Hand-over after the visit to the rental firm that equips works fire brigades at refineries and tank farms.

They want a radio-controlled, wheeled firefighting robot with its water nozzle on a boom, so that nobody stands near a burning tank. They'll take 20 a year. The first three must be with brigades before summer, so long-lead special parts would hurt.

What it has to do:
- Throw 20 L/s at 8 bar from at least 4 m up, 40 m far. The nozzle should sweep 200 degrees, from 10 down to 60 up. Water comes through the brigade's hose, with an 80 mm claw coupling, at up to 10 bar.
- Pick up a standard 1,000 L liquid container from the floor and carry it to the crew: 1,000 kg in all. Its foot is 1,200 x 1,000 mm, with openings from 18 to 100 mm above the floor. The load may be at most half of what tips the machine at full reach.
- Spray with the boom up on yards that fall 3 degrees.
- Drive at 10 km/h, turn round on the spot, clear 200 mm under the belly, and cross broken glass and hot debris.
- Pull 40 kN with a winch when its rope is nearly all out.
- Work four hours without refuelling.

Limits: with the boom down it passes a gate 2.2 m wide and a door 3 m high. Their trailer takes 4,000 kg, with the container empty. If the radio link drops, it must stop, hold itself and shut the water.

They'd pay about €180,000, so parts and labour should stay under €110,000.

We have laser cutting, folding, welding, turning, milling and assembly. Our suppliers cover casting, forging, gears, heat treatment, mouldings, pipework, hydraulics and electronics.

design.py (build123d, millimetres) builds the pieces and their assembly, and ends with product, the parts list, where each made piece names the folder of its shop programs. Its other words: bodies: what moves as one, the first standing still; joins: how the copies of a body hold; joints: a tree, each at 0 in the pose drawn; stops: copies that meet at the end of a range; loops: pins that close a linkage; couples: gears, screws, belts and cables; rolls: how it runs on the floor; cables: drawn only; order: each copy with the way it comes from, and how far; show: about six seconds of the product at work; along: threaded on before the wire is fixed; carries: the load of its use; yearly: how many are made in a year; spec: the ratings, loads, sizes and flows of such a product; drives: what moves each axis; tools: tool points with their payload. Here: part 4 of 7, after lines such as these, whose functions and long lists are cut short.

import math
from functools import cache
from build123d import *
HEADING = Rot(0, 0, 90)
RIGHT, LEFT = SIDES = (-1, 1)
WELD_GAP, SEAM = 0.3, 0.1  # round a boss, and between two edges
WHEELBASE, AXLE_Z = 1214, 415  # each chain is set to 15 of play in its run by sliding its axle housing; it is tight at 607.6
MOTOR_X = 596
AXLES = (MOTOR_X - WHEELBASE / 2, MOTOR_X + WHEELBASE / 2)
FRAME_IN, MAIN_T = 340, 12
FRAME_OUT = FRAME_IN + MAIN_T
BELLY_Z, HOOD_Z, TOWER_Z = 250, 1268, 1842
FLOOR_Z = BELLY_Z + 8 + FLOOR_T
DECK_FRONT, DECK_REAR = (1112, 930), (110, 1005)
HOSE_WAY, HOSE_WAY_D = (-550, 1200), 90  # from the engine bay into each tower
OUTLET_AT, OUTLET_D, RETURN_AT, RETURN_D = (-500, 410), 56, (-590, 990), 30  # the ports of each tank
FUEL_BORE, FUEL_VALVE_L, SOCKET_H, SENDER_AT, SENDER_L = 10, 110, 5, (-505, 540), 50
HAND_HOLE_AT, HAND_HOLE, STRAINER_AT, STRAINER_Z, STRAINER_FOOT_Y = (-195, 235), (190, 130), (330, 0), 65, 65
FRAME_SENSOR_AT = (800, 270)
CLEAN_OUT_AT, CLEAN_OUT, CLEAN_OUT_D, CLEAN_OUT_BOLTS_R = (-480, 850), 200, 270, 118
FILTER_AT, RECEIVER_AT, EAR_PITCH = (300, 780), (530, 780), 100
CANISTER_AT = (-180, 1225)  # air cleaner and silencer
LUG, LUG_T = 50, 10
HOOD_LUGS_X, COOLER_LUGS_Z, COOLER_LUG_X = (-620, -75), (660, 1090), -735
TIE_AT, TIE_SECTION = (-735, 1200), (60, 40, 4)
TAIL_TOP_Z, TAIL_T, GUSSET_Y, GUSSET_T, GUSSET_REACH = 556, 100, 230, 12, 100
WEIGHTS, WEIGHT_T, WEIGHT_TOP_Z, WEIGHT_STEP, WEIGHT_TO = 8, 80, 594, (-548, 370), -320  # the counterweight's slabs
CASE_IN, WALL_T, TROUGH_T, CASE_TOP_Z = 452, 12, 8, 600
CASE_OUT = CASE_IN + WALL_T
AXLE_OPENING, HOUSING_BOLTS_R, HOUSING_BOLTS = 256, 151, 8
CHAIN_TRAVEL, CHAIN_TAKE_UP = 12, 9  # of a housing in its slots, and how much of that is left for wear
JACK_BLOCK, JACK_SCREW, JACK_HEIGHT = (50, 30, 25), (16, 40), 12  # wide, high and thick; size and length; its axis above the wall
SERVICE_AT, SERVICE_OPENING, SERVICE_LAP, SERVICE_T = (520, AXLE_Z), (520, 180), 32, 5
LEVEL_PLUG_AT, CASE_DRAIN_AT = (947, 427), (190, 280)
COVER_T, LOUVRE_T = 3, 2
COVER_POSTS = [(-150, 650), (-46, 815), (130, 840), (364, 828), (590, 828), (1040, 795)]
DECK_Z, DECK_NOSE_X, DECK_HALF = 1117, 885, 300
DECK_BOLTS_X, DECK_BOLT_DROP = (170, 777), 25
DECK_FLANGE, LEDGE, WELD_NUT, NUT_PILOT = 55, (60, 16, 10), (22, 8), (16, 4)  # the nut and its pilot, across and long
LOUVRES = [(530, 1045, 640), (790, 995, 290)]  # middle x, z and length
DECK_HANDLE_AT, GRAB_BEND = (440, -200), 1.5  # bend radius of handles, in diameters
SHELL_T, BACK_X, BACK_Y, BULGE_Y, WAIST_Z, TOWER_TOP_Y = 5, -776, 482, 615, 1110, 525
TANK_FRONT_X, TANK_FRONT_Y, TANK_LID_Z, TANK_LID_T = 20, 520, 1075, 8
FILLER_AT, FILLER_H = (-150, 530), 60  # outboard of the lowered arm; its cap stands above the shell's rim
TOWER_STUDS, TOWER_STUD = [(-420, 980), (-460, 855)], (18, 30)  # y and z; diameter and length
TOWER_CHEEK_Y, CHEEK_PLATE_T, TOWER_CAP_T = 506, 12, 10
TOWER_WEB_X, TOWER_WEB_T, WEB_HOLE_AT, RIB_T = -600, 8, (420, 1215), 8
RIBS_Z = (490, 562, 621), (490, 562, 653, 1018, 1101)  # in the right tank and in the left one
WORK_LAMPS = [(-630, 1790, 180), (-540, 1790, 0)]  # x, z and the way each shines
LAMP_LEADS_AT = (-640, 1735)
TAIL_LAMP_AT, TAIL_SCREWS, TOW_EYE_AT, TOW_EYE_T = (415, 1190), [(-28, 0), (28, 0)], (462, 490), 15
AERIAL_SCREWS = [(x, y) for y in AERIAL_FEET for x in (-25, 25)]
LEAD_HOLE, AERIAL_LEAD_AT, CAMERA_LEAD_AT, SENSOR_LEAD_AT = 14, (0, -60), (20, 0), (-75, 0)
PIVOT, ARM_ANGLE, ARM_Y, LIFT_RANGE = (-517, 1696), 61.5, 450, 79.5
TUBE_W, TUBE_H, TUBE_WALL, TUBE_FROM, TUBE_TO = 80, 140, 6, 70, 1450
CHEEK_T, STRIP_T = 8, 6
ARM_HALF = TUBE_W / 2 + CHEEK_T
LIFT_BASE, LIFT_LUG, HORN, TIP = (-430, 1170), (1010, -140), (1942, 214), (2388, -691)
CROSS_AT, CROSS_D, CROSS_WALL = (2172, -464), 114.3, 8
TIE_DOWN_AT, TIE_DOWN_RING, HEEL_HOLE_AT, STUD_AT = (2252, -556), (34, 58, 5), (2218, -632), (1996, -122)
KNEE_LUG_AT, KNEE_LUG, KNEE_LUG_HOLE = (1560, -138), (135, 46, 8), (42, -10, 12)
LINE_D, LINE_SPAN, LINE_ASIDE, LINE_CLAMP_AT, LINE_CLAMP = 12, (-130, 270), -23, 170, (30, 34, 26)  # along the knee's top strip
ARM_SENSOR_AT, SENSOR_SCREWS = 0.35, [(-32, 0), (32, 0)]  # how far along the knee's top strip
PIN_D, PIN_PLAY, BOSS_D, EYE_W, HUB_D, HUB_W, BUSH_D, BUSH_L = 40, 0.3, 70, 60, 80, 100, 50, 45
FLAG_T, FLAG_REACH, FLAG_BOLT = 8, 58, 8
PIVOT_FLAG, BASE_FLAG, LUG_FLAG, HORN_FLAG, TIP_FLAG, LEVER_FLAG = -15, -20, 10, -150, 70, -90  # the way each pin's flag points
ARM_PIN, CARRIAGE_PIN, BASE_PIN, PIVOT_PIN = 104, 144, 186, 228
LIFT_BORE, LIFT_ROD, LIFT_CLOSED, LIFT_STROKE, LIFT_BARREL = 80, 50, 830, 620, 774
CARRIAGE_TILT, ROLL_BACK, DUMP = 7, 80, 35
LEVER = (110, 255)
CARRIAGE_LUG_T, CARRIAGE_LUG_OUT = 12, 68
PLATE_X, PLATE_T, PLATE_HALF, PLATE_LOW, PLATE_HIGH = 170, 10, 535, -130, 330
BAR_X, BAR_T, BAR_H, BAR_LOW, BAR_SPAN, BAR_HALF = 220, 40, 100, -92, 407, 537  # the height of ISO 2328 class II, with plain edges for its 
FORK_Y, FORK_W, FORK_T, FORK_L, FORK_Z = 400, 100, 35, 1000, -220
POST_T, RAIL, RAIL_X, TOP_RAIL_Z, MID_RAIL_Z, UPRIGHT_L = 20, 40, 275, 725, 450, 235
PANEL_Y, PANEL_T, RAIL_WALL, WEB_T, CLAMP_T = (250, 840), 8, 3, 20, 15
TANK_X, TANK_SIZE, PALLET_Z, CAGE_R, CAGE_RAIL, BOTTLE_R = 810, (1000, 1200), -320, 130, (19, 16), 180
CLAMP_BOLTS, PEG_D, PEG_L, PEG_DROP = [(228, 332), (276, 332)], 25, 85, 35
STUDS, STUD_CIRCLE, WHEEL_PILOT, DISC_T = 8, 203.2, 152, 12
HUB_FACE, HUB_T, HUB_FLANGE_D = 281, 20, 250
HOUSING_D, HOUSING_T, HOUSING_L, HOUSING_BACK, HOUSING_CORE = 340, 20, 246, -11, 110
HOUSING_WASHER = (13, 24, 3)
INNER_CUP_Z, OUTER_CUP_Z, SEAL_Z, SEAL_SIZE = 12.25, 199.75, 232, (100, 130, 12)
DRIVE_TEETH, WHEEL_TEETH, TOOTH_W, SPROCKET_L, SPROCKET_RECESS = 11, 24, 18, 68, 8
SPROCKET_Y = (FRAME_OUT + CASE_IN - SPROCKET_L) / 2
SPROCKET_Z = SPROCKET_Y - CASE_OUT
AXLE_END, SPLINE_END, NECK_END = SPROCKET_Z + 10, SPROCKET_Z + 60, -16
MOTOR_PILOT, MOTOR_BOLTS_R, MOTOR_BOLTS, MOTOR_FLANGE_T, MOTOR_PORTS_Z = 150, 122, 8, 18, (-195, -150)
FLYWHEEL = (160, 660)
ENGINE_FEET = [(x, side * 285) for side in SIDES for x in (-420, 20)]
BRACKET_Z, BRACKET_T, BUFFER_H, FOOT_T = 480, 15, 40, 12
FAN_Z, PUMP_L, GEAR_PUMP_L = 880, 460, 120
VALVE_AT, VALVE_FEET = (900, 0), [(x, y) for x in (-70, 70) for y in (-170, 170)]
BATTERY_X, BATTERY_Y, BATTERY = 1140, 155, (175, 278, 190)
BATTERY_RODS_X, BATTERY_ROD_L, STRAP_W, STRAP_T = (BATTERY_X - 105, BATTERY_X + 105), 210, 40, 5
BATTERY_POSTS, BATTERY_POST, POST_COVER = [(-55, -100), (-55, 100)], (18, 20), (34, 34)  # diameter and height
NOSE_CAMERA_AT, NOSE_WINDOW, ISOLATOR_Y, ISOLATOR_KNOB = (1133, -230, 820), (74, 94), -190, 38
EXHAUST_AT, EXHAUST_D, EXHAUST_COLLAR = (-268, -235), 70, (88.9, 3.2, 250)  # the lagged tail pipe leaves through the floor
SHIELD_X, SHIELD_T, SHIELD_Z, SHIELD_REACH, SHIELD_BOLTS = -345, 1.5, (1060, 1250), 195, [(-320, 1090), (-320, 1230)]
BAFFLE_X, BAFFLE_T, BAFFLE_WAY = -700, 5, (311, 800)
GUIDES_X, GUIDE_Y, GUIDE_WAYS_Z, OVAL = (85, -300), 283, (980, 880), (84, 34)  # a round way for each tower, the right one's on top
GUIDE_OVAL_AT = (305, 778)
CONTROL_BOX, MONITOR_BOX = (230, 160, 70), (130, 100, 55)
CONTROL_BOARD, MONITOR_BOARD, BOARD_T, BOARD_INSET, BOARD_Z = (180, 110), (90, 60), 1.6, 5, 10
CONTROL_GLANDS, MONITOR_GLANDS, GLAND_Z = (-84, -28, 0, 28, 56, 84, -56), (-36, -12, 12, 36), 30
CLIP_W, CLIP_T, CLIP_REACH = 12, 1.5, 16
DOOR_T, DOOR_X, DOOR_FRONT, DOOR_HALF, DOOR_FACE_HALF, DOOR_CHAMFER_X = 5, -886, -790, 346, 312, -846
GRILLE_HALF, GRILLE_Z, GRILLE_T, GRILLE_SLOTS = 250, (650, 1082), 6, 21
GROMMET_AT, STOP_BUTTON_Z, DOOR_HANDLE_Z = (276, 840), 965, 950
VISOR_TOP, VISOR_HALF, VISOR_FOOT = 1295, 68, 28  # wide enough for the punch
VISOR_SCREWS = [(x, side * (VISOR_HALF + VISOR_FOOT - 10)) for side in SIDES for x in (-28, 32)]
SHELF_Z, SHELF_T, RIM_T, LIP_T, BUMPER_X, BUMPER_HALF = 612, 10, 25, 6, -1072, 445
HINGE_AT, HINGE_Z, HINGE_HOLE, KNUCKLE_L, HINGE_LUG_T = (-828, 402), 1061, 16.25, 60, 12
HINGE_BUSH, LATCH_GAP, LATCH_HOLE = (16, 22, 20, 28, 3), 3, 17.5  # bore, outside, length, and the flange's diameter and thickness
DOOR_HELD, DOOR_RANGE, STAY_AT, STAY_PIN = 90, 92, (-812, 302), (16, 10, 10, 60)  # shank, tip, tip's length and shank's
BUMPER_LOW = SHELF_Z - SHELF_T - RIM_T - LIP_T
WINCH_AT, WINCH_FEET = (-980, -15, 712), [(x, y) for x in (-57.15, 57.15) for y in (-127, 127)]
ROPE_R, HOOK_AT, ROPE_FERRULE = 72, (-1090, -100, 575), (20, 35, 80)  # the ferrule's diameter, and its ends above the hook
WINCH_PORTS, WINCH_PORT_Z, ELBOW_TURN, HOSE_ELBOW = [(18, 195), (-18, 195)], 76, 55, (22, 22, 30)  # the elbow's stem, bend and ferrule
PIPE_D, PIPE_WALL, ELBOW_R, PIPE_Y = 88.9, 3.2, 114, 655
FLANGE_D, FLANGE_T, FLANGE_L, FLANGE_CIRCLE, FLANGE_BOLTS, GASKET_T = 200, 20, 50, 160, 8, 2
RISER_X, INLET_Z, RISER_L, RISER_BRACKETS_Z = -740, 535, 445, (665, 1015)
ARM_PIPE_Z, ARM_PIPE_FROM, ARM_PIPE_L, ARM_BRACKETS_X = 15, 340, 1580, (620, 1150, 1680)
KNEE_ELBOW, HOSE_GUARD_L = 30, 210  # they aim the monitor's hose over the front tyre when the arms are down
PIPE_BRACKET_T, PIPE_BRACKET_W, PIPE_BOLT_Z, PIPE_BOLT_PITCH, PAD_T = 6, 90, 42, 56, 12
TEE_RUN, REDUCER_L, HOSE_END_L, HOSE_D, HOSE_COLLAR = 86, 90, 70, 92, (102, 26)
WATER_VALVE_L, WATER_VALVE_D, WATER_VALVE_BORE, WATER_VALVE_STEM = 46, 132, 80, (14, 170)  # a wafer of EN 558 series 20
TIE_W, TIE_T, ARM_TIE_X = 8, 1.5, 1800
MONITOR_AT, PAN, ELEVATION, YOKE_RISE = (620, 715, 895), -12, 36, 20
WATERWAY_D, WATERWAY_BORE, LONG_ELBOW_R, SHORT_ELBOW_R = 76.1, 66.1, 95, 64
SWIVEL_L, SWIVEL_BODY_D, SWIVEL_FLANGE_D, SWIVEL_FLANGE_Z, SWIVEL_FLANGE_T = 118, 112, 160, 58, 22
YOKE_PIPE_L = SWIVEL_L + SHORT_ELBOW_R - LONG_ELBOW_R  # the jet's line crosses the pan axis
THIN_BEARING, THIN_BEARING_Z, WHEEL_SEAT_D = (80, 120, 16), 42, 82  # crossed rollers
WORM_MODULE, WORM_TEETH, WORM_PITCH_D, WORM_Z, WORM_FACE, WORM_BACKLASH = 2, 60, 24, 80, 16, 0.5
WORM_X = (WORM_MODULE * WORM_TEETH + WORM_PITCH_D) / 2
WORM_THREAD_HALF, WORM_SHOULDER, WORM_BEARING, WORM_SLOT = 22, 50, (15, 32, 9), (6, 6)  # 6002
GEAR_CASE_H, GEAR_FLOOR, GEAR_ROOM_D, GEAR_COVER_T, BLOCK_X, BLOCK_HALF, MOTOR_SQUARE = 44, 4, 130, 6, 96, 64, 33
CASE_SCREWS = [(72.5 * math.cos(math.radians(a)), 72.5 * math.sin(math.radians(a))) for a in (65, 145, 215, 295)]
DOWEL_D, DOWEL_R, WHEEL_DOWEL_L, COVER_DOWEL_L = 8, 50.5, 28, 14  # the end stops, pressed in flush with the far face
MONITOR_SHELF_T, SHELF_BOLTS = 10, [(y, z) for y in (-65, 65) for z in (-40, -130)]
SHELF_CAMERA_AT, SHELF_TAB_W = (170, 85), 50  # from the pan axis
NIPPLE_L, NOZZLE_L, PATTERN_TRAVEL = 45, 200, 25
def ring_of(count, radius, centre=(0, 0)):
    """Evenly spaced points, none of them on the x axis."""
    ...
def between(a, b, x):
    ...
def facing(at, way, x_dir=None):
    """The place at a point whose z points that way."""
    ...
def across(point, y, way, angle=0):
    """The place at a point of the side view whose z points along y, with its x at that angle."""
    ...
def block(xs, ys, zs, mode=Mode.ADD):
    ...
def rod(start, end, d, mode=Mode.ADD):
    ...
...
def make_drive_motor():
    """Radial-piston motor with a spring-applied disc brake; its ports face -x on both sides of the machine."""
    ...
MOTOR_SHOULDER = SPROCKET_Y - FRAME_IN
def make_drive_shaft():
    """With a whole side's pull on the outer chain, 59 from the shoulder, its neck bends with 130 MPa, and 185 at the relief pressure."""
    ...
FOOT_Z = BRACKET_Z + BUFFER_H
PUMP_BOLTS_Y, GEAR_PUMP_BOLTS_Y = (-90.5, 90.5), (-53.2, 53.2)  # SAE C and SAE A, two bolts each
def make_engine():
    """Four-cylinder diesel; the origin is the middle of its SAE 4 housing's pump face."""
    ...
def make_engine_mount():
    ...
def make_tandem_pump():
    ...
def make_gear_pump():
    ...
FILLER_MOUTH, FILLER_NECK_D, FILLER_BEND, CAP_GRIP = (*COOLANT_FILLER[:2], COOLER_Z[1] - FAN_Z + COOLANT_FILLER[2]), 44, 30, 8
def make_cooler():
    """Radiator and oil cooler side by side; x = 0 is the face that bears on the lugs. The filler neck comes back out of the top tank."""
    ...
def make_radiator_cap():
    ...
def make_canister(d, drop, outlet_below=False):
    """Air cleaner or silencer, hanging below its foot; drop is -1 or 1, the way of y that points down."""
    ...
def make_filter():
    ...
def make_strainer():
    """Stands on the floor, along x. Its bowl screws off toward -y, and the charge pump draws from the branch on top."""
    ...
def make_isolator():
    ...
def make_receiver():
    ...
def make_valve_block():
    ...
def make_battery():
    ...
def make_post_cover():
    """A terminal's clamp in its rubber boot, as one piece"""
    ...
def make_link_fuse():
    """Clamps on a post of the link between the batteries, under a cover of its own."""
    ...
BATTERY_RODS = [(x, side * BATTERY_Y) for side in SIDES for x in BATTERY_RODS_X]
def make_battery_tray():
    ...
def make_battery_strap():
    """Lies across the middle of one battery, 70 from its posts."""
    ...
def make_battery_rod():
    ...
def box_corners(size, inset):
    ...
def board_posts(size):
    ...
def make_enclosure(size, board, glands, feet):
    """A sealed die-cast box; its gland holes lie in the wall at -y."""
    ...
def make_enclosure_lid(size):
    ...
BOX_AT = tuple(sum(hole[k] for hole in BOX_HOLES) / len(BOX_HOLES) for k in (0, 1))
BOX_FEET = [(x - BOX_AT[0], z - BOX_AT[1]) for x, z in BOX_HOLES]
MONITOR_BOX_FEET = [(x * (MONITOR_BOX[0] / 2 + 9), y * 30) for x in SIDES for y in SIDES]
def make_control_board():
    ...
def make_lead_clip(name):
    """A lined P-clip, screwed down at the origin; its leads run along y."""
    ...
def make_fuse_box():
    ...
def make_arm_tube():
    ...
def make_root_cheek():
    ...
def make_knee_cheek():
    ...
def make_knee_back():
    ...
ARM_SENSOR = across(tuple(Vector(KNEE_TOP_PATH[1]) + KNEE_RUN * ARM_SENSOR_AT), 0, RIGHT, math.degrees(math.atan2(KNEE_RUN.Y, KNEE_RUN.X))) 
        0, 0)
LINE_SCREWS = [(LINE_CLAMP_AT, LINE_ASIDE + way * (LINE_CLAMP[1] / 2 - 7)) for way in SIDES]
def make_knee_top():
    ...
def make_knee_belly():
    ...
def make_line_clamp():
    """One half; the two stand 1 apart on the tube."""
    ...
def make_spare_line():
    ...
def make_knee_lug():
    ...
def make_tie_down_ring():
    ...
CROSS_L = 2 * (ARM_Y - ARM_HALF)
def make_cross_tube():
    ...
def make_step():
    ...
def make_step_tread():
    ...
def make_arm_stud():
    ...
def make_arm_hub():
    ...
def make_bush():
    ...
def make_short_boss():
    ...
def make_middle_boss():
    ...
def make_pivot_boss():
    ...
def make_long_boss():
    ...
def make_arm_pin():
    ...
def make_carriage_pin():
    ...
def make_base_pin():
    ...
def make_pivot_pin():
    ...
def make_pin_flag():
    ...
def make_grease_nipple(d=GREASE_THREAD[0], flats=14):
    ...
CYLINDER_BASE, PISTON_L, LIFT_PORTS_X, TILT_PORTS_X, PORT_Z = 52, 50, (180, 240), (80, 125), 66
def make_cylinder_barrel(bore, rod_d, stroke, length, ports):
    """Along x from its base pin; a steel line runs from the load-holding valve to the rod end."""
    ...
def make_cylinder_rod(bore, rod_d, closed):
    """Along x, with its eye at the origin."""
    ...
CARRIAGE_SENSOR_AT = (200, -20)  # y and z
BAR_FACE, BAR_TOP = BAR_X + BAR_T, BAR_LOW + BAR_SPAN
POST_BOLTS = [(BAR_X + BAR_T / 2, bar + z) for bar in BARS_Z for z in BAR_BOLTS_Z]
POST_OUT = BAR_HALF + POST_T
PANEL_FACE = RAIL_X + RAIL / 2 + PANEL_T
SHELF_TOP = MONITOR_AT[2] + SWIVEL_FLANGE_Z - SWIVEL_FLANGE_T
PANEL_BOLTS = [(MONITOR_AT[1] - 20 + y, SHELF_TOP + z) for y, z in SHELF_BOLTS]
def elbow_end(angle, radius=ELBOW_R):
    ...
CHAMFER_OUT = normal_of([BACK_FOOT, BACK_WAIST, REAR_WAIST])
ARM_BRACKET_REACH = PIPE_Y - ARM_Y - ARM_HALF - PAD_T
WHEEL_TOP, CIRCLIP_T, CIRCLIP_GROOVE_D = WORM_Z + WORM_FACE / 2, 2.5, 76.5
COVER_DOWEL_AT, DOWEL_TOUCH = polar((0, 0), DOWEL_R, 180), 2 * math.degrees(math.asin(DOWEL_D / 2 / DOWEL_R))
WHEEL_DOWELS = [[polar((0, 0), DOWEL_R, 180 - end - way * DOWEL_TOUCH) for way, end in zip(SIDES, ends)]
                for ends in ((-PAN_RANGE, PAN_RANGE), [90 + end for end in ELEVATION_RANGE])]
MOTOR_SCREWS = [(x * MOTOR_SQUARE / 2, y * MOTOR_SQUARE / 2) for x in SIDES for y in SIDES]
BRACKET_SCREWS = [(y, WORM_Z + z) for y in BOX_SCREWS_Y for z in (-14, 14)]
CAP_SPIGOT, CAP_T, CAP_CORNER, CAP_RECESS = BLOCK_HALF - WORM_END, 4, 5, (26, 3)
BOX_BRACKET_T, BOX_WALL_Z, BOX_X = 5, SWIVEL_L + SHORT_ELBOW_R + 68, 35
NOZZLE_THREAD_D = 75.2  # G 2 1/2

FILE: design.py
def make_nozzle():
    """From its coupling face; a baffle on a spider forms the ring-shaped gap, and the pattern actuator lies on top, toward -x."""
    with BuildPart() as nozzle:
        turn_section([(NOZZLE_THREAD_D / 2, 0), (47, 0), (47, 36), (42, 40), (42, NOZZLE_L - 40), (30, NOZZLE_L - 40), (24, NOZZLE_L - 55),
                      (33, NOZZLE_L - 90), (33, 20), (NOZZLE_THREAD_D / 2, 20)])
        turn_section([(0, 50), (6, 60), (6, NOZZLE_L - 50), (27, NOZZLE_L - 33), (27, NOZZLE_L - 29), (0, NOZZLE_L - 29)])
        block((-35, 35), (-2, 2), (60, 85))
        block((-80, -44), (-14, 14), (8, 30))
        rod((-74, 0, 0), (-74, 0, 100), 32)
        rod((-74, 0, 30), (-74, 0, 100), 10.1, Mode.SUBTRACT)
    return nozzle.part


def make_nozzle_sleeve():
    """Drawn forward, for a solid jet."""
    with BuildPart() as shaper:
        turn_section([(42.05, 85), (49, 85), (49, NOZZLE_L - 40), (54, NOZZLE_L - 34), (54, NOZZLE_L, 3), (46, NOZZLE_L), (42.05, NOZZLE_L - 12)])
        block((-84, -47), (-9, 9), (135, 150))
        rod((-74, 0, 60), (-74, 0, 140), 10)
    return shaper.part


# Where the copies stand; the right side's come first

def pitched(point, angle):
    return Pos(point[0], 0, point[1]) * Rot(0, -angle, 0)


def point_of(place, x=0, y=0, z=0):
    return tuple((place * Pos(x, y, z)).position)


def side_point(place, point):
    return point_of(place, point[0], 0, point[1])[::2]


def way_of(place, x=0, y=0, z=1):
    return tuple(Vector(point_of(place, x, y, z)) - place.position)


def turned(vector):
    """A point or a way of the machine, as it lies in the product."""
    return tuple(round(part, 9) + 0 for part in point_of(HEADING, *vector))


def both_sides(y, place=Pos()):
    return [place * Pos(0, side * y, 0) for side in SIDES]

def outward(points, y, place=Pos(), way=1):
    """At points of the side view on both sides, with z pointing away from the middle (or, with way = -1, toward it)."""
    return [place * across(point, side * y, way * side) for side in SIDES for point in points]


def spread(places, points, z=0):
    return [place * Pos(x, y, z) for place in places for x, y in points]


def on_wall(point, side):
    """On the inner face of a main plate, with y up."""
    return facing((point[0], side * FRAME_IN, point[1]), (0, -side, 0), (side, 0, 0))


def rail_at(y, z):
    return CARRIAGE * Pos(RAIL_X, y, z) * Rot(0, 0, 90)


FLIP = Rot(180, 0, 0)
ARM = pitched(PIVOT, ARM_ANGLE)
CARRIAGE = ARM * pitched(TIP, CARRIAGE_TILT - ARM_ANGLE)
TANK = CARRIAGE * Pos(TANK_X, 0, PALLET_Z)

HOOD_LUGS = [Pos(x, side * FRAME_IN, HOOD_Z - COVER_T) * Rot(0, 0, 90 + side * 90) for side in SIDES for x in HOOD_LUGS_X]
COOLER_LUGS = [Pos(COOLER_LUG_X, side * FRAME_IN, z) * Rot(0, -90, 0) * Rot(0, 0, 90 + side * 90) for side in SIDES for z in COOLER_LUGS_Z]
CAMERA_LUG, NOSE_CAMERA = Pos(NOSE_CAMERA_AT[0], -FRAME_IN, NOSE_CAMERA_AT[2]), Pos(NOSE_CAMERA_AT)
ENGINE_BRACKETS = [Pos(x, math.copysign(FRAME_IN, y), BRACKET_Z) * Rot(0, 0, 180 * (y > 0)) for x, y in ENGINE_FEET]
DECK_SLOPE = math.degrees(math.atan2(DECK_FRONT[1] - DECK_REAR[1], DECK_FRONT[0] - DECK_REAR[0]))
LEDGES = [Pos(0, side * (FRAME_IN - LEDGE[1] / 2), 0) * pitched((x, between(DECK_SILL[0][::2], DECK_SILL[1][::2], x) - DECK_FLANGE), DECK_SLOPE)
          for side in SIDES for x in DECK_BOLTS_X]
KNUCKLES = [Pos(*HINGE_AT, z) for z in (BUMPER_LOW, HINGE_Z - KNUCKLE_L / 2)]
HINGE_BUSHES = [knuckle * end for knuckle in KNUCKLES for end in (FLIP, Pos(0, 0, KNUCKLE_L))]
HINGE_FEET = [knuckle * Pos(0, 0, -HINGE_BUSH[4] - HINGE_LUG_T) for knuckle in KNUCKLES]  # the quadrant, and the upper hinge's lower lug
HINGE_HEADS = [foot * Pos(0, 0, HINGE_GRIP) for foot in HINGE_FEET]
HINGE_LUGS = [*[Pos(HINGE_AT[0], -HINGE_AT[1], z) for z in (BUMPER_LOW - LATCH_GAP - HINGE_LUG_T, SHELF_Z + LATCH_GAP)], HINGE_FEET[1],
              *[head * Pos(0, 0, -HINGE_LUG_T) for head in HINGE_HEADS]]
STAY = Pos(*STAY_AT, STAY_Z)
RIBS = [Pos(0, 0, z) * turn for turn, levels in zip((FLIP, Pos()), RIBS_Z) for z in levels]
OUTLETS, CLEAN_OUTS, RETURNS = [outward([point], FRAME_IN, way=-1) for point in (OUTLET_AT, CLEAN_OUT_AT, RETURN_AT)]
TANK_DRAINS = [tank_drain(side) for side in SIDES]
DRAIN_PLUGS = outward([CASE_DRAIN_AT], CASE_OUT) + spread(TANK_DRAINS, [(0, 0)], WALL_T)
OVALS = [Pos(DOOR_X, *GROMMET_AT), Pos(BAFFLE_X, *BAFFLE_WAY), *[Pos(x, *GUIDE_OVAL_AT) for x in GUIDES_X]]
GUIDE_GROMMETS = [facing((x, GUIDE_Y, z), (1, 0, 0)) for x in GUIDES_X for z in GUIDE_WAYS_Z]
FUEL_VALVE, OIL_COCK = OUTLETS[0] * Pos(0, 0, SOCKET_H) * Rot(0, 0, -90), OUTLETS[1] * facing(OUTLET_END, (1, 0, 0), (0, -1, 0))
SENDERS, STRAINER = outward([SENDER_AT], FRAME_IN, way=-1), Pos(*STRAINER_AT, FLOOR_Z)
BATTERIES = both_sides(BATTERY_Y, Pos(BATTERY_X, 0, FLOOR_Z))
POSTS = spread(BATTERIES, BATTERY_POSTS, BATTERY[2])  # plus, the two of the link, and minus
WINCH = Pos(WINCH_AT)
HOSE_ELBOWS = [port * Rot(0, 0, ELBOW_TURN) for port in spread([WINCH], WINCH_PORTS, WINCH_PORT_Z)]
DOOR_CLIP = facing(DOOR_CLIP_AT, (0, -1, 0), (1, 0, 0))
REAR_CAMERA = Pos(-840, 0, VISOR_TOP) * Rot(0, 180, 0)
TAIL_LAMPS = [facing((BACK_X - SHELL_T, side * TAIL_LAMP_AT[0], TAIL_LAMP_AT[1]), (-1, 0, 0), (0, -1, 0)) for side in SIDES]
LEAD_GROMMETS = [AERIAL_FOOT * Pos(AERIAL_LEAD_AT), DOOR_ROOF * Pos(CAMERA_LEAD_AT)]
LAMP_GROMMETS, HOSE_GROMMETS = [outward([point], FRAME_IN, way=-1) for point in (LAMP_LEADS_AT, HOSE_WAY)]
WEB_GROMMETS = [facing((TOWER_WEB_X, side * WEB_HOLE_AT[0], WEB_HOLE_AT[1]), (1, 0, 0)) for side in SIDES]
KNEE_TOPS = [arm * ARM_SENSOR for arm in both_sides(ARM_Y, ARM)]
LINE_CLAMPS = [foot * half for foot in spread(KNEE_TOPS, [(LINE_CLAMP_AT, LINE_ASIDE)]) for half in (Pos(), Pos(0, 0, LINE_CLAMP[2]) * FLIP)]
SENSOR_GROMMET = KNEE_TOPS[1] * Pos(SENSOR_LEAD_AT)
LAMPS = [across(lamp[:2], side * FRAME_IN, -side, lamp[2]) for side in SIDES for lamp in WORK_LAMPS]

AXLE_UNITS = outward([(x, AXLE_Z) for x in AXLES], CASE_OUT)  # rear, then front
# The front wheels carry the load, so their chains run in the row next to the bearings.
WHEEL_SPROCKETS = [unit * Pos(0, 0, SPROCKET_Z) * (Pos(0, 0, SPROCKET_L) * FLIP if k % 2 else Rot(0, 0, 180)) for k, unit in enumerate(AXLE_UNITS)]
CUPS, CONES = [[unit * place for unit in AXLE_UNITS for place in (Pos(0, 0, inner) * FLIP, Pos(0, 0, OUTER_CUP_Z))]
               for inner in (INNER_CUP_Z, INNER_CONE_Z)]
HOUSING_WASHERS = spread(outward(AXLE_OPENINGS, CASE_OUT), ring_of(HOUSING_BOLTS, HOUSING_BOLTS_R), HOUSING_T)
JACKS = [facing((x - away * (HOUSING_D / 2 + CHAIN_TAKE_UP), side * (CASE_OUT + JACK_HEIGHT), AXLE_Z), (-away, 0, 0), (0, 0, side * away))
         for side in SIDES for x, away in zip(AXLES, SIDES)]
WHEELS = [unit * Pos(0, 0, HUB_FACE) for unit in AXLE_UNITS]
TYRES = [across((x, AXLE_Z), side * (CASE_OUT + HUB_FACE), RIGHT) for side in SIDES for x in AXLES]
MOTORS = outward([(MOTOR_X, AXLE_Z)], FRAME_IN)
CHAINS = [across((MOTOR_X, AXLE_Z), side * (SPROCKET_Y + row), side, angle) for side in SIDES
          for row, angle in ((TOOTH_W / 2, 180), (SPROCKET_L - TOOTH_W / 2, 0))]
SERVICE_OPENINGS = outward([SERVICE_AT], CASE_OUT)
ENGINE = pitched(FLYWHEEL, 0)
COOLER = Pos(COOLER_LUG_X, 0, FAN_Z)
CANISTERS = [facing((CANISTER_AT[0], side * FRAME_IN, CANISTER_AT[1]), (0, -side, 0), (1, 0, 0)) for side in SIDES]
WALL_UNITS = [*CANISTERS, *[on_wall(FILTER_AT, side) for side in SIDES], ISOLATOR, on_wall(RECEIVER_AT, LEFT)]
BOXES = [on_wall(BOX_AT, side) for side in SIDES]  # fuses, controller
VALVE = Pos(*VALVE_AT, FLOOR_Z)

PIVOT_PINS = [across(PIVOT, side * (FRAME_IN - FLAG_T), side, PIVOT_FLAG) for side in SIDES]
BASE_PINS = [across(LIFT_BASE, side * (FRAME_IN - FLAG_T), side, BASE_FLAG) for side in SIDES]
ARM_PINS = [ARM * across(at, side * (ARM_Y + ARM_HALF + FLAG_T), -side, angle) for side in SIDES
            for at, angle in ((LIFT_LUG, LUG_FLAG), (HORN, HORN_FLAG))]
CARRIAGE_PINS = [CARRIAGE * across(at, side * (ARM_Y + CARRIAGE_LUG_OUT + FLAG_T), -side, angle) for side in SIDES
                 for at, angle in (((0, 0), TIP_FLAG), (LEVER, LEVER_FLAG))]
PINS = PIVOT_PINS + BASE_PINS + ARM_PINS + CARRIAGE_PINS
NIPPLES = [pin * Pos(0, 0, PIVOT_PIN) for pin in PIVOT_PINS] + [pin * Pos(0, 0, BASE_PIN) for pin in BASE_PINS] + [pin * FLIP
        for pin in ARM_PINS + CARRIAGE_PINS]
CHEEKS = [ARM * Pos(0, side * (ARM_Y + way * (ARM_HALF - CHEEK_T / 2)), 0) for side in SIDES for way in (-1, 1)]  # inner, then outer
CARRIAGE_LUGS = [CARRIAGE * Pos(0, side * (ARM_Y + way * (CARRIAGE_LUG_OUT - CARRIAGE_LUG_T / 2)), 0) for side in SIDES for way in (-1, 1)]
HUBS = outward([(0, 0), TIP], ARM_Y - HUB_W / 2, ARM)
BUSHES = [hub * place for hub in HUBS for place in (Pos(), Pos(0, 0, HUB_W) * FLIP)]


def boss_places(place, points, half):
    """Flush with the outer faces of a pair of lugs, pointing at the arm's middle plane."""
    return [place * across(point, side * (ARM_Y + way * half), -side * way) for side in SIDES for way in (-1, 1) for point in points]


SHORT_BOSSES = boss_places(ARM, [LIFT_LUG, HORN], ARM_HALF) + boss_places(CARRIAGE, [(0, 0)], CARRIAGE_LUG_OUT)
MIDDLE_BOSSES = boss_places(CARRIAGE, [LEVER], CARRIAGE_LUG_OUT) + outward([LIFT_BASE], TOWER_CHEEK_Y + CHEEK_PLATE_T, way=-1)


def cylinder_places(base, eye):
    slope = math.degrees(math.atan2(eye[1] - base[1], eye[0] - base[0]))
    return both_sides(ARM_Y, pitched(base, slope)), both_sides(ARM_Y, pitched(eye, slope)), math.dist(base, eye)


LIFT_BARRELS, LIFT_RODS, LIFT_LENGTH = cylinder_places(LIFT_BASE, side_point(ARM, LIFT_LUG))
TILT_BARRELS, TILT_RODS, TILT_LENGTH = cylinder_places(side_point(ARM, HORN), side_point(CARRIAGE, LEVER))
UPRIGHTS = [CARRIAGE * Pos(RAIL_X, y, z + RAIL / 2) * Rot(0, -90, 0)
            for z, row in ((MID_RAIL_Z, (-275, 0, 275)), (TOP_RAIL_Z, (PANEL_Y[0] + RAIL / 2, BAR_HALF, PANEL_Y[1] - RAIL / 2))) for y in row]
FORKS = both_sides(FORK_Y, CARRIAGE)
STEP_FOOT = ARM * pitched(CROSS_AT, 15 - ARM_ANGLE) * Pos(0, 0, CROSS_D / 2) * Rot(0, 0, 90)

RISER_FOOT = Pos(RISER_X, PIPE_Y, INLET_Z + ELBOW_R)
INLET_ELBOW = RISER_FOOT * Rot(0, 180, 0)
INLET = INLET_ELBOW * elbow_end(90) * Pos(0, 0, 45)
RISER_ELBOW = RISER_FOOT * Pos(0, 0, RISER_L) * Rot(0, 0, 180)
ARM_PIPE = ARM * facing((ARM_PIPE_FROM, PIPE_Y, ARM_PIPE_Z), (1, 0, 0), (0, 0, -1))
HALF_ELBOWS, ARM_PIPE_END = [RISER_ELBOW, ARM_PIPE * Rot(0, 180, 0)], ARM_PIPE * Pos(0, 0, ARM_PIPE_L)
PAN_SEAT = CARRIAGE * Pos(MONITOR_AT)
TEE = PAN_SEAT * Pos(0, 0, -REDUCER_L - TEE_RUN) * Rot(0, 0, 35)
FLANGES = [*[elbow * elbow_end(angle) * Pos(0, 0, FLANGE_L) for elbow, angle in zip((*HALF_ELBOWS, ARM_PIPE_END), (45, 45, KNEE_ELBOW))],
           TEE * FLIP * Pos(0, 0, TEE_RUN + FLANGE_L), TEE * Rot(0, 90, 0) * Pos(0, 0, TEE_RUN + FLANGE_L)]
GASKETED = [0, 1, 2, 4]  # the joint under the tee holds the water valve instead
MATING_FLANGES = [flange * Pos(0, 0, GASKET_T if k in GASKETED else WATER_VALVE_L) * FLIP for k, flange in enumerate(FLANGES)]
WATER_VALVE = FLANGES[3] * Pos(0, 0, WATER_VALVE_L / 2) * Rot(0, 0, 360 / FLANGE_BOLTS)
SHELF_CAMERA = PAN_SEAT * Pos(*SHELF_CAMERA_AT, SHELF_TOP - MONITOR_AT[2] - MONITOR_SHELF_T) * FLIP
LOOP_CLIP = PAN_SEAT * facing((BLOCK_X, *BRACKET_SCREWS[1]), (1, 0, 0), (0, 0, 1))
PIPE_TIES = [ARM * facing((ARM_TIE_X, PIPE_Y, ARM_PIPE_Z), (1, 0, 0), (0, -1, 0)), TEE * Pos(0, 0, 15 - TEE_RUN) * Rot(0, 0, -135)]
ARM_BRACKETS = [ARM * facing((x, PIPE_Y, ARM_PIPE_Z), (1, 0, 0), (0, -1, 0)) for x in ARM_BRACKETS_X]
RISER_BRACKETS = [facing((RISER_X, PIPE_Y, z), (0, 0, -1), -CHAMFER_OUT) for z in RISER_BRACKETS_Z]
PADS = [bracket * Pos(ARM_BRACKET_REACH, 0, PIPE_BOLT_Z) * Rot(0, -90, 0) for bracket in ARM_BRACKETS]

YOKE = PAN_SEAT * Rot(0, 0, PAN)
YOKE_ELBOW = YOKE * Pos(0, 0, SWIVEL_L) * Rot(0, 0, 90)
YOKE_PIPE = YOKE * facing((0, LONG_ELBOW_R, SWIVEL_L + LONG_ELBOW_R), (0, 1, 0), (1, 0, 0))
YOKE_TIE = YOKE_PIPE * Pos(0, 0, YOKE_PIPE_L - 12) * Rot(0, 0, -90)
RETURN_BEND = YOKE_PIPE * Pos(0, 0, YOKE_PIPE_L) * Rot(0, 0, -YOKE_RISE)
ELEVATION_SEAT = RETURN_BEND * elbow_end(180, LONG_ELBOW_R) * Rot(0, 0, 90 - YOKE_RISE)  # x down
BARREL = ELEVATION_SEAT * Rot(0, 0, 90 + ELEVATION)
NOZZLE_ELBOW = BARREL * Pos(0, 0, SWIVEL_L)
NOZZLE_NIPPLE = NOZZLE_ELBOW * elbow_end(90, SHORT_ELBOW_R) * Rot(0, 0, -90)
NOZZLE = NOZZLE_NIPPLE * Pos(0, 0, NIPPLE_L - 20)
SEATS, SPINDLES = [PAN_SEAT, ELEVATION_SEAT], [YOKE, BARREL]
WORMS = [seat * facing((WORM_X, 0, WORM_Z), (0, side, 0), (1, 0, 0)) for seat, side in zip(SEATS, SIDES)]
GEAR_MOTORS = [worm * Pos(0, 0, BLOCK_HALF) for worm in WORMS]
WORM_CAPS = [worm * FLIP * Pos(0, 0, BLOCK_HALF) for worm in WORMS]
WORM_BEARINGS = [worm * turn * Pos(0, 0, WORM_SHOULDER) for worm in WORMS for turn in (Pos(), FLIP)]
THIN_BEARINGS = spread(SEATS, [(0, 0)], THIN_BEARING_Z)
STOP_DOWELS = [place for spindle, dowels in zip(SPINDLES, WHEEL_DOWELS) for place in spread([spindle], dowels, WHEEL_TOP - WORM_FACE)]
COVER_DOWELS = spread(SEATS, [COVER_DOWEL_AT], SWIVEL_FLANGE_Z + GEAR_CASE_H + GEAR_COVER_T - COVER_DOWEL_L)
MONITOR_BOX_SEAT = ELEVATION_SEAT * Pos(BOX_X, 0, BOX_WALL_Z) * Rot(0, 0, 90)
ENCLOSURES = [(BOXES[1], CONTROL_BOX, CONTROL_BOARD, CONTROL_GLANDS), (MONITOR_BOX_SEAT, MONITOR_BOX, MONITOR_BOARD, MONITOR_GLANDS)]
GLANDS = [box * facing((x, -size[1] / 2, GLAND_Z), (0, -1, 0), (1, 0, 0)) for box, size, _, glands in ENCLOSURES for x in glands]
SENSORS = [KNEE_TOPS[1], CARRIAGE * facing((PLATE_X, *CARRIAGE_SENSOR_AT), (-1, 0, 0), (0, 1, 0)),
           Pos(*FRAME_SENSOR_AT, FLOOR_Z) * Rot(0, 0, -90)]

# Each kind of fastener: its standard, size, length and places.
# Screws and plain nuts are set in thread locker, which also seals the holes that open into a tank, chain case or gear case;
# axle housings, drive motors and the gear cases' covers, caps and motors lie on liquid gasket. Neither is drawn
FASTENERS = {
    "Housing bolt": ("ISO4017", 12, 35, spread(HOUSING_WASHERS, [(0, 0)], HOUSING_WASHER[2])),
    "Jack screw": ("ISO4026", *JACK_SCREW, spread(JACKS, [(0, 0)], JACK_SCREW[1] - CHAIN_TAKE_UP)),
    "Axle bolt": ("ISO4017", 16, 40, [unit * Pos(0, 0, SPROCKET_Z) * FLIP for unit in AXLE_UNITS]),
    "Wheel nut": ("ISO4032", 16, 0, spread(WHEELS, ring_of(STUDS, STUD_CIRCLE / 2), DISC_T)),
    "Motor bolt": ("ISO4017", 12, 30, spread([motor * FLIP for motor in MOTORS], ring_of(MOTOR_BOLTS, MOTOR_BOLTS_R), MOTOR_FLANGE_T)),
    "Sprocket bolt": ("ISO4017", 12, 30, [motor * Pos(0, 0, MOTOR_SHOULDER + SPROCKET_L + SPROCKET_RECESS) for motor in MOTORS]),
    "Service bolt": ("ISO4017", 8, 16, spread(SERVICE_OPENINGS, SERVICE_BOLTS, GASKET_T + SERVICE_T)),
    "Tank cover bolt": ("ISO4017", 8, 20, spread(CLEAN_OUTS, ring_of(6, CLEAN_OUT_BOLTS_R), GASKET_T + SERVICE_T)),
    "Shield bolt": ("ISO4017", 8, 12, [on_wall(point, RIGHT) * Pos(0, 0, SHIELD_T) for point in SHIELD_BOLTS]),
    "Side cover bolt": ("ISO4017", 10, 20, outward(COVER_POSTS, CASE_OUT + COVER_T)),
    "Deck bolt": ("ISO4017", 10, 25, outward(DECK_BOLTS, FRAME_OUT)),
    "Hood bolt": ("ISO4017", 10, 16, [Pos(x, y, HOOD_Z) for x, y in HOOD_BOLTS]),
    "Mount nut": ("ISO4032", 12, 0, [Pos(x, y, FOOT_Z + FOOT_T) for x, y in ENGINE_FEET]),
    "Pump bolt": ("ISO4017", 16, 45, [ENGINE * facing((20, y, 0), (1, 0, 0)) for y in PUMP_BOLTS_Y]),
    "Gear pump bolt": ("ISO4017", 10, 30, [ENGINE * facing((PUMP_L + 14, y, 0), (1, 0, 0)) for y in GEAR_PUMP_BOLTS_Y]),
    "Cooler bolt": ("ISO4017", 10, 16, [lug * Pos(0, 35, 5) for lug in COOLER_LUGS]),
    "Unit bolt": ("ISO4017", 8, 16, spread(WALL_UNITS, ears((0, 0)), 5) + spread(BOXES, BOX_FEET, 4)),
    "Valve bolt": ("ISO4017", 10, 25, spread([VALVE], VALVE_FEET, 12)),
    "Strainer bolt": ("ISO4017", 8, 16, spread([STRAINER], ears((0, STRAINER_FOOT_Y)), 5)),
    "Battery nut": ("ISO4032", 8, 0, [Pos(x, y, FLOOR_Z + BATTERY[2] + STRAP_T) for x, y in BATTERY_RODS]),
    "Camera bolt": ("ISO4017", 10, 20, [camera * FLIP * Pos(0, 0, plate)
                                        for camera, plate in ((NOSE_CAMERA, LUG_T), (REAR_CAMERA, COVER_T), (SHELF_CAMERA, MONITOR_SHELF_T))]),
    "Visor screw": ("ISO4762", 5, 10, spread([DOOR_ROOF], VISOR_SCREWS, COVER_T)),
    "Clip screw": ("ISO4762", 5, 10, spread([DOOR_CLIP, LOOP_CLIP], [(0, 0)], 2 * CLIP_T)),
    "Lamp bolt": ("ISO4017", 8, 16, spread(LAMPS, [(0, 0)], 5)),
    "Tail lamp screw": ("ISO4762", 5, 20, spread(TAIL_LAMPS, TAIL_SCREWS, 12)),
    "Aerial screw": ("ISO4762", 5, 10, spread([AERIAL_FOOT], AERIAL_SCREWS, 4)),
    "Hinge nut": ("ISO7040", 16, 0, [foot * FLIP for foot in HINGE_FEET]),
    "Winch bolt": ("ISO4017", 10, 60, [Pos(x, y, BUMPER_LOW) * FLIP for x, y in WINCH_BOLTS]),
    "Flag bolt": ("ISO4017", FLAG_BOLT, 16, [pin * Pos(FLAG_REACH, 0, 0) * FLIP for pin in PINS]),
    "Post bolt": ("ISO4017", 16, 40, outward(POST_BOLTS, POST_OUT, CARRIAGE)),
    "Fork screw": ("ISO4017", 12, 30, [fork * Pos(BAR_X + BAR_T / 2, 0, BAR_TOP + 30) for fork in FORKS]),
    "Clamp bolt": ("ISO4017", 16, 35, outward(CLAMP_BOLTS, POST_OUT + CLAMP_T, CARRIAGE)),
    "Pipe bolt": ("ISO4017", 10, 16, spread(PADS, [(0, way * PIPE_BOLT_PITCH / 2) for way in SIDES], PIPE_BRACKET_T)),
    "Flange bolt": ("ISO4017", 16, 60, spread([MATING_FLANGES[k] * FLIP for k in GASKETED], ring_of(FLANGE_BOLTS, FLANGE_CIRCLE / 2), FLANGE_T)),
    "Wafer bolt": ("ISO4017", 16, 110, spread([MATING_FLANGES[3] * FLIP], ring_of(FLANGE_BOLTS, FLANGE_CIRCLE / 2), FLANGE_T)),
    "Flange nut": ("ISO4032", 16, 0, spread([flange * FLIP for flange in FLANGES], ring_of(FLANGE_BOLTS, FLANGE_CIRCLE / 2), FLANGE_T)),
    "Shelf bolt": ("ISO4017", 12, 35, [CARRIAGE * facing((PANEL_FACE - PANEL_T, y, z), (-1, 0, 0)) for y, z in PANEL_BOLTS]),
    "Shelf nut": ("ISO4032", 12, 0, [CARRIAGE * facing((PANEL_FACE + MONITOR_SHELF_T, y, z), (1, 0, 0)) for y, z in PANEL_BOLTS]),
    "Monitor screw": ("ISO4762", 8, 45, spread([PAN_SEAT * FLIP], CASE_SCREWS, SWIVEL_FLANGE_T + MONITOR_SHELF_T - SWIVEL_FLANGE_Z)),
    "Gear case screw": ("ISO4762", 8, 35, spread([ELEVATION_SEAT * FLIP], CASE_SCREWS, SWIVEL_FLANGE_T - SWIVEL_FLANGE_Z)),
    "Gear cover screw": ("ISO4762", 4, 16, spread(SEATS, CASE_SCREWS, SWIVEL_FLANGE_Z + GEAR_CASE_H + GEAR_COVER_T)),
    "Worm screw": ("ISO4762", 4, 12, spread([place for pair in zip(WORM_CAPS, GEAR_MOTORS) for place in pair], MOTOR_SCREWS, CAP_T)),
    "Box bracket screw": ("ISO4762", 5, 12, [ELEVATION_SEAT * facing((BLOCK_X + BOX_BRACKET_T, y, z), (1, 0, 0)) for y, z in BRACKET_SCREWS]),
    "Box screw": ("ISO4762", 5, 10, spread([MONITOR_BOX_SEAT], MONITOR_BOX_FEET, 4)),
    "Board screw": ("ISO4762", 3, 8, [place for box, _, board, _ in ENCLOSURES for place in spread([box], board_posts(board), BOARD_Z + BOARD_T)]),
    "Lid screw": ("ISO4762", 4, 12, [place for box, size, _, _ in ENCLOSURES for place in spread([box], box_corners(size, 7), size[2])]),
    "Sensor screw": ("ISO4762", 6, 12, spread(SENSORS, SENSOR_SCREWS, 4)),
    "Line screw": ("ISO4762", 6, 35, spread(KNEE_TOPS, LINE_SCREWS, LINE_CLAMP[2])),
}


def at(places, part):
    return [HEADING * place * part for place in places]


def fasteners(name):
    standard, d, length, places = FASTENERS[name]
    shape = {"ISO4032": hex_nut, "ISO7040": lock_nut, "ISO4017": hex_bolt, "ISO4762": cap_screw, "ISO4026": set_screw}[standard]
    return at(places, shape(d, length) if length else shape(d))


if __name__ == "__main__":
    assembly = Compound(children=[
        *at(both_sides(FRAME_IN + MAIN_T / 2), make_main_plate()),  # Main plate
        HEADING * make_floor(),  # Floor-1
        HEADING * Pos(*EXHAUST_AT, FLOOR_Z) * make_exhaust_collar(),  # Exhaust collar-1
        HEADING * make_nose_plate(),  # Nose plate-1
        HEADING * Pos(0, 0, TAIL_TOP_Z) * make_tail_block(),  # Tail block-1
        *at(both_sides(GUSSET_Y, Pos(DOOR_X, 0, TAIL_TOP_Z)), make_tail_gusset()),  # Tail gusset
        *at([Pos(0, (k - (WEIGHTS - 1) / 2) * WEIGHT_T, 0) for k in range(WEIGHTS)], make_counterweight()),  # Counterweight
        HEADING * Pos(TIE_AT[0], -FRAME_IN, TIE_AT[1]) * Rot(0, 0, 90) * make_tie_tube(),  # Tie tube-1
        *at(HOOD_LUGS + COOLER_LUGS, make_lug()),  # Lug
        HEADING * CAMERA_LUG * make_camera_lug(),  # Camera lug-1
        *at(LEDGES, make_deck_ledge()),  # Deck ledge
        HEADING * Pos(BAFFLE_X, 0, 0) * make_baffle(),  # Baffle-1
        *at([Pos(x, 0, 0) for x in GUIDES_X], make_hose_guide()),  # Hose guide
        HEADING * Pos(0, -FRAME_IN, 0) * make_heat_shield(),  # Heat shield-1
        *at(ENGINE_BRACKETS, make_engine_bracket()),  # Engine bracket
        *at(both_sides((FRAME_OUT + CASE_IN) / 2), make_chain_trough()),  # Chain trough

        *at(both_sides((FRAME_OUT + CASE_IN) / 2, Pos(CASE_TOP_SPAN[0], 0, CASE_TOP_Z)), make_case_top()),  # Case top
        *at(both_sides(CASE_IN + WALL_T / 2), make_case_wall()),  # Case wall
        *at(JACKS, make_jack_block()),  # Jack block
        *at(outward(COVER_POSTS, CASE_OUT), make_cover_post()),  # Cover post
        *at(SERVICE_OPENINGS, make_service_gasket()),  # Service gasket
        *at(spread(SERVICE_OPENINGS, [(0, 0)], GASKET_T), make_service_cover()),  # Service cover
        *at(outward([LEVEL_PLUG_AT], CASE_OUT), make_level_plug()),  # Level plug
        *at(DRAIN_PLUGS, make_level_plug()),  # Drain plug
        *at(TANK_DRAINS, make_drain_boss()),  # Drain boss
        *at(CLEAN_OUTS, make_tank_gasket()),  # Tank gasket
        *at(spread(CLEAN_OUTS, [(0, 0)], GASKET_T), make_tank_cover()),  # Tank cover
        HEADING * make_tank_floor(RIGHT),  # Right tank floor-1
        HEADING * make_tank_floor(LEFT),  # Left tank floor-1
        HEADING * make_tower_back(RIGHT),  # Right tower back-1
        HEADING * make_tower_back(LEFT),  # Left tower back-1
        HEADING * make_lower_shell(RIGHT),  # Right lower shell-1
        HEADING * make_lower_shell(LEFT),  # Left lower shell-1
        HEADING * Pos(0, 0, WELD_GAP) * make_upper_shell(RIGHT),  # Right upper shell-1
        HEADING * Pos(0, 0, WELD_GAP) * make_upper_shell(LEFT),  # Left upper shell-1
        *at([Pos(0, 0, TANK_LID_Z - TANK_LID_T / 2) * turn for turn in (FLIP, Pos())], make_tank_lid()),  # Tank lid
        *at([Pos(0, 0, TOWER_Z - TOWER_CAP_T / 2) * turn for turn in (FLIP, Pos())], make_tower_cap()),  # Tower cap
        *at(both_sides(TOWER_CHEEK_Y + CHEEK_PLATE_T / 2), make_tower_cheek()),  # Tower cheek
        *at([Pos(TOWER_WEB_X - TOWER_WEB_T / 2, 0, 0) * Rot(0, 0, turn) for turn in (180, 0)], make_tower_web()),  # Tower web
        *at(RIBS, make_tank_rib()),  # Tank rib
        *at(both_sides(FILLER_AT[1], Pos(FILLER_AT[0], 0, TANK_LID_Z)), make_filler()),  # Filler
        *at(RETURNS, make_hose_nipple()),  # Hose nipple
        HEADING * OUTLETS[0] * make_fuel_outlet(),  # Fuel outlet-1
        HEADING * FUEL_VALVE * make_fuel_valve(),  # Fuel valve-1
        HEADING * OUTLETS[1] * make_oil_outlet(),  # Oil outlet-1
        HEADING * OIL_COCK * make_oil_cock(),  # Oil cock-1
        HEADING * STRAINER * make_strainer(),  # Strainer-1
        HEADING * SENDERS[0] * make_sender(),  # Fuel sender-1
        HEADING * SENDERS[1] * make_sender(),  # Oil sender-1
        *at([facing((BACK_X - SHELL_T, y, z), (-1, 0, 0)) for y, z in TOWER_STUDS], make_tower_stud()),  # Tower stud
        *at(both_sides(TOW_EYE_AT[0], Pos(BACK_X - SHELL_T, 0, TOW_EYE_AT[1])), make_tow_eye()),  # Tow eye
        *at(HINGE_LUGS, make_hinge_lug()),  # Hinge lug
        HEADING * HINGE_FEET[0] * make_door_quadrant(),  # Door quadrant-1
        *at(outward([PIVOT], FRAME_IN), make_pivot_boss()),  # Inner pivot boss
        *at(outward([PIVOT], ARM_Y + HUB_W / 2 + 1), make_pivot_boss()),  # Outer pivot boss
        *at(outward([LIFT_BASE], FRAME_IN), make_long_boss()),  # Long boss
        *at(MIDDLE_BOSSES[4:], make_middle_boss()),  # Tower boss
        HEADING * make_side_cover(RIGHT),  # Right side cover-1
        HEADING * make_side_cover(LEFT),  # Left side cover-1
        HEADING * make_deck(),  # Deck-1
        HEADING * make_deck_front(),  # Deck front-1
        *at([louvre_place(side, *LOUVRES[0][:2]) for side in SIDES], make_long_louvre()),  # Long louvre
        *at([louvre_place(side, *LOUVRES[1][:2]) for side in SIDES], make_short_louvre()),  # Short louvre
        HEADING * Pos(*DECK_HANDLE_AT, DECK_Z + COVER_T) * make_deck_handle(),  # Deck handle-1
        *at(outward(DECK_BOLTS, DECK_IN, way=-1), make_weld_nut()),  # Weld nut
        HEADING * make_hood(),  # Hood-1
        HEADING * make_door(),  # Door-1
        HEADING * Pos(POST_FOOT) * make_door_post(),  # Door post-1
        HEADING * Pos(DOOR_X, 0, sum(GRILLE_Z) / 2) * make_grille(),  # Grille-1
        HEADING * DOOR_ROOF * make_door_top(),  # Door top-1
        HEADING * Pos(0, 0, SHELF_Z) * make_bumper_shelf(),  # Bumper shelf-1
        HEADING * Pos(0, 0, SHELF_Z - SHELF_T) * make_bumper_rim(),  # Bumper rim-1
        HEADING * Pos(0, 0, BUMPER_LOW + LIP_T) * make_bumper_lip(),  # Bumper lip-1
        *at(KNUCKLES, make_hinge_knuckle()),  # Hinge knuckle
        *at(HINGE_BUSHES, make_hinge_bush()),  # Hinge bush
        HEADING * HINGE_HEADS[0] * make_hinge_bolt(),  # Lower hinge bolt-1
        HEADING * HINGE_HEADS[1] * make_hinge_bolt(),  # Upper hinge bolt-1
        HEADING * STAY * make_stay_pin(),  # Stay pin-1
        HEADING * facing(KEEPER_AT, (0, -1, 0)) * make_stay_keeper(),  # Stay keeper-1
        HEADING * Pos(HINGE_AT[0], DOOR_HALF + DOOR_T, HINGE_Z) * make_hinge_arm(),  # Hinge arm-1
        HEADING * door_corner(RIGHT, DOOR_HANDLE_Z) * make_door_handle(),  # Door handle-1
        HEADING * HINGE_LUGS[1] * Pos(0, 0, HINGE_LUG_T) * make_drop_pin(),  # Drop pin-1
        HEADING * make_camera_visor(),  # Camera visor-1
        *at([NOSE_CAMERA, REAR_CAMERA, SHELF_CAMERA], make_camera()),  # Camera
        HEADING * DOOR_CLIP * make_lead_clip("Door clip"),  # Door clip-1
        *at(GUIDE_GROMMETS, make_round_grommet("Guide grommet")),  # Guide grommet
        *at(OVALS, make_grommet()),  # Grommet
        *at(LEAD_GROMMETS, make_round_grommet("Lead grommet")),  # Lead grommet
        *at(LAMP_GROMMETS, make_round_grommet("Lamp grommet")),  # Lamp grommet
        *at(HOSE_GROMMETS, make_round_grommet("Hose grommet")),  # Hose grommet
        *at(WEB_GROMMETS, make_round_grommet("Web grommet")),  # Web grommet
        HEADING * SENSOR_GROMMET * make_round_grommet("Sensor grommet"),  # Sensor grommet-1
        HEADING * door_corner(LEFT, STOP_BUTTON_Z) * make_stop_button(),  # Stop button-1
        HEADING * door_corner(LEFT, STOP_BUTTON_Z) * Pos(0, 0, -DOOR_T) * make_stop_contacts(),  # Stop contacts-1
        HEADING * WINCH * make_winch_frame(),  # Winch frame-1
        HEADING * WINCH * Rot(90, 0, 0) * make_winch_drum(),  # Winch drum-1
        *at(HOSE_ELBOWS, make_hose_elbow()),  # Hose elbow
        HEADING * Pos(HOOK_AT) * make_hook(),  # Hook-1
        *at(LAMPS, make_work_lamp()),  # Work lamp
        *at(LAMPS, make_work_lens()),  # Work lens
        *at(TAIL_LAMPS, make_tail_lamp()),  # Tail lamp
        *at(TAIL_LAMPS, make_tail_lamp(1)),  # Amber glass
        *at(TAIL_LAMPS, make_tail_lamp(-1)),  # Red glass
        HEADING * AERIAL_FOOT * make_aerial(),  # Aerial-1
        *at(AXLE_UNITS, make_axle_housing()),  # Axle housing
        *at(HOUSING_WASHERS, sleeve(*HOUSING_WASHER, 0)),  # Housing washer
        *at(CUPS, make_bearing_cup()),  # Bearing cup
        *at(CONES, make_bearing_cone()),  # Bearing cone
        *at(spread(AXLE_UNITS, [(0, 0)], SEAL_Z), make_axle_seal()),  # Axle seal
        *at(AXLE_UNITS, make_axle()),  # Axle
        *at(AXLE_UNITS, make_hub()),  # Hub
        *at(spread(WHEELS, ring_of(STUDS, STUD_CIRCLE / 2), -HUB_T), make_wheel_stud()),  # Wheel stud
        *at(spread(AXLE_UNITS, [(0, 0)], SPLINE_END), make_axle_spacer()),  # Axle spacer
        *at(spread(AXLE_UNITS, [(0, 0)], DISTANCE_Z), make_distance_tube()),  # Distance tube
        *at(spread(AXLE_UNITS, [(0, 0)], SHIM_Z), make_axle_shim()),  # Axle shim
        *at(WHEEL_SPROCKETS, make_wheel_sprocket()),  # Wheel sprocket
        *at(spread(AXLE_UNITS, [(0, 0)], SPROCKET_Z), make_end_washer()),  # End washer
        *at(WHEELS, make_rim()),  # Rim
        *at(TYRES, make_tyre()),  # Tyre
        *at(MOTORS, make_drive_motor()),  # Drive motor
        *at(MOTORS, make_drive_shaft()),  # Drive shaft
        *at(spread(MOTORS, [(0, 0)], MOTOR_SHOULDER), make_drive_sprocket()),  # Drive sprocket
        *at(spread(MOTORS, [(0, 0)], MOTOR_SHOULDER + SPROCKET_L), make_motor_washer()),  # Motor washer
        *at(CHAINS, make_chain()),  # Chain
        HEADING * ENGINE * make_engine(),  # Engine-1
        *at([Pos(x, y, BRACKET_Z) for x, y in ENGINE_FEET], make_engine_mount()),  # Engine mount
        HEADING * ENGINE * make_tandem_pump(),  # Tandem pump-1
        HEADING * ENGINE * Pos(PUMP_L, 0, 0) * make_gear_pump(),  # Gear pump-1
        HEADING * COOLER * make_cooler(),  # Cooler-1
        HEADING * COOLER * Pos(FILLER_MOUTH) * make_radiator_cap(),  # Radiator cap-1
        HEADING * CANISTERS[0] * make_canister(140, 1, outlet_below=True),  # Silencer-1
        HEADING * CANISTERS[1] * make_canister(160, -1),  # Air cleaner-1
        *at(WALL_UNITS[2:4], make_filter()),  # Filter
        HEADING * ISOLATOR * make_isolator(),  # Isolator-1
        HEADING * WALL_UNITS[5] * make_receiver(),  # Receiver-1
        HEADING * VALVE * make_valve_block(),  # Valve block-1
        HEADING * Pos(BATTERY_X, 0, FLOOR_Z) * make_battery_tray(),  # Battery tray-1
        *at(BATTERIES, make_battery()),  # Battery
        *at([POSTS[k] for k in (0, 1, 3)], make_post_cover()),  # Post cover
        HEADING * POSTS[2] * make_link_fuse(),  # Link fuse-1
        *at([Pos(x, y, FLOOR_Z + 1) for x, y in BATTERY_RODS], make_battery_rod()),  # Battery rod
        *at(spread(BATTERIES, [(0, 0)], BATTERY[2]), make_battery_strap()),  # Battery strap
        HEADING * BOXES[0] * make_fuse_box(),  # Fuse box-1
        HEADING * BOXES[1] * make_enclosure(CONTROL_BOX, CONTROL_BOARD, CONTROL_GLANDS, BOX_FEET),  # Control box-1
        HEADING * BOXES[1] * Pos(0, 0, BOARD_Z) * make_control_board(),  # Control board-1
        HEADING * BOXES[1] * Pos(0, 0, CONTROL_BOX[2] - 4) * make_enclosure_lid(CONTROL_BOX),  # Control lid-1
        *at(both_sides(ARM_Y, ARM * Pos(TUBE_FROM, 0, 0)), make_arm_tube()),  # Arm tube
        *at(CHEEKS, make_root_cheek()),  # Root cheek
        *at(CHEEKS, make_knee_cheek()),  # Knee cheek
        *at(both_sides(ARM_Y, ARM), make_knee_back()),  # Knee back
        *at(both_sides(ARM_Y, ARM), make_knee_top()),  # Knee top
        *at(both_sides(ARM_Y, ARM), make_knee_belly()),  # Knee belly
        HEADING * ARM * across(CROSS_AT, -CROSS_L / 2, 1) * make_cross_tube(),  # Cross tube-1
        HEADING * STEP_FOOT * make_step(),  # Step-1
        HEADING * STEP_FOOT * Pos(0, 0, STEP[2] + STEP[0] / 2) * make_step_tread(),  # Step tread-1
        *at(outward([TIE_DOWN_AT], ARM_Y + ARM_HALF, ARM), make_tie_down_ring()),  # Tie-down ring
        *at([ARM * across(KNEE_LUG_AT, side * (ARM_Y + ARM_HALF + KNEE_LUG[2] / 2), RIGHT) for side in SIDES], make_knee_lug()),  # Knee lug
        *at(spread(KNEE_TOPS, [(0, LINE_ASIDE)], LINE_CLAMP[2] / 2), make_spare_line()),  # Spare line
        *at(LINE_CLAMPS, make_line_clamp()),  # Line clamp
        *at(outward([STUD_AT], ARM_Y + ARM_HALF, ARM), make_arm_stud()),  # Arm stud
        *at(HUBS, make_arm_hub()),  # Arm hub
        *at(BUSHES, make_bush()),  # Bush
        *at(SHORT_BOSSES[:8], make_short_boss()),  # Arm boss
        *at(PIVOT_PINS, make_pivot_pin()),  # Pivot pin
        *at(BASE_PINS, make_base_pin()),  # Base pin
        *at(ARM_PINS, make_arm_pin()),  # Arm pin
        *at(CARRIAGE_PINS, make_carriage_pin()),  # Carriage pin
        *at(PINS, make_pin_flag()),  # Pin flag
        *at(NIPPLES, make_grease_nipple()),  # Grease nipple
        *at(LIFT_BARRELS, make_cylinder_barrel(LIFT_BORE, LIFT_ROD, LIFT_STROKE, LIFT_BARREL, LIFT_PORTS_X)),  # Lift barrel
        *at(LIFT_RODS, make_cylinder_rod(LIFT_BORE, LIFT_ROD, LIFT_CLOSED)),  # Lift rod
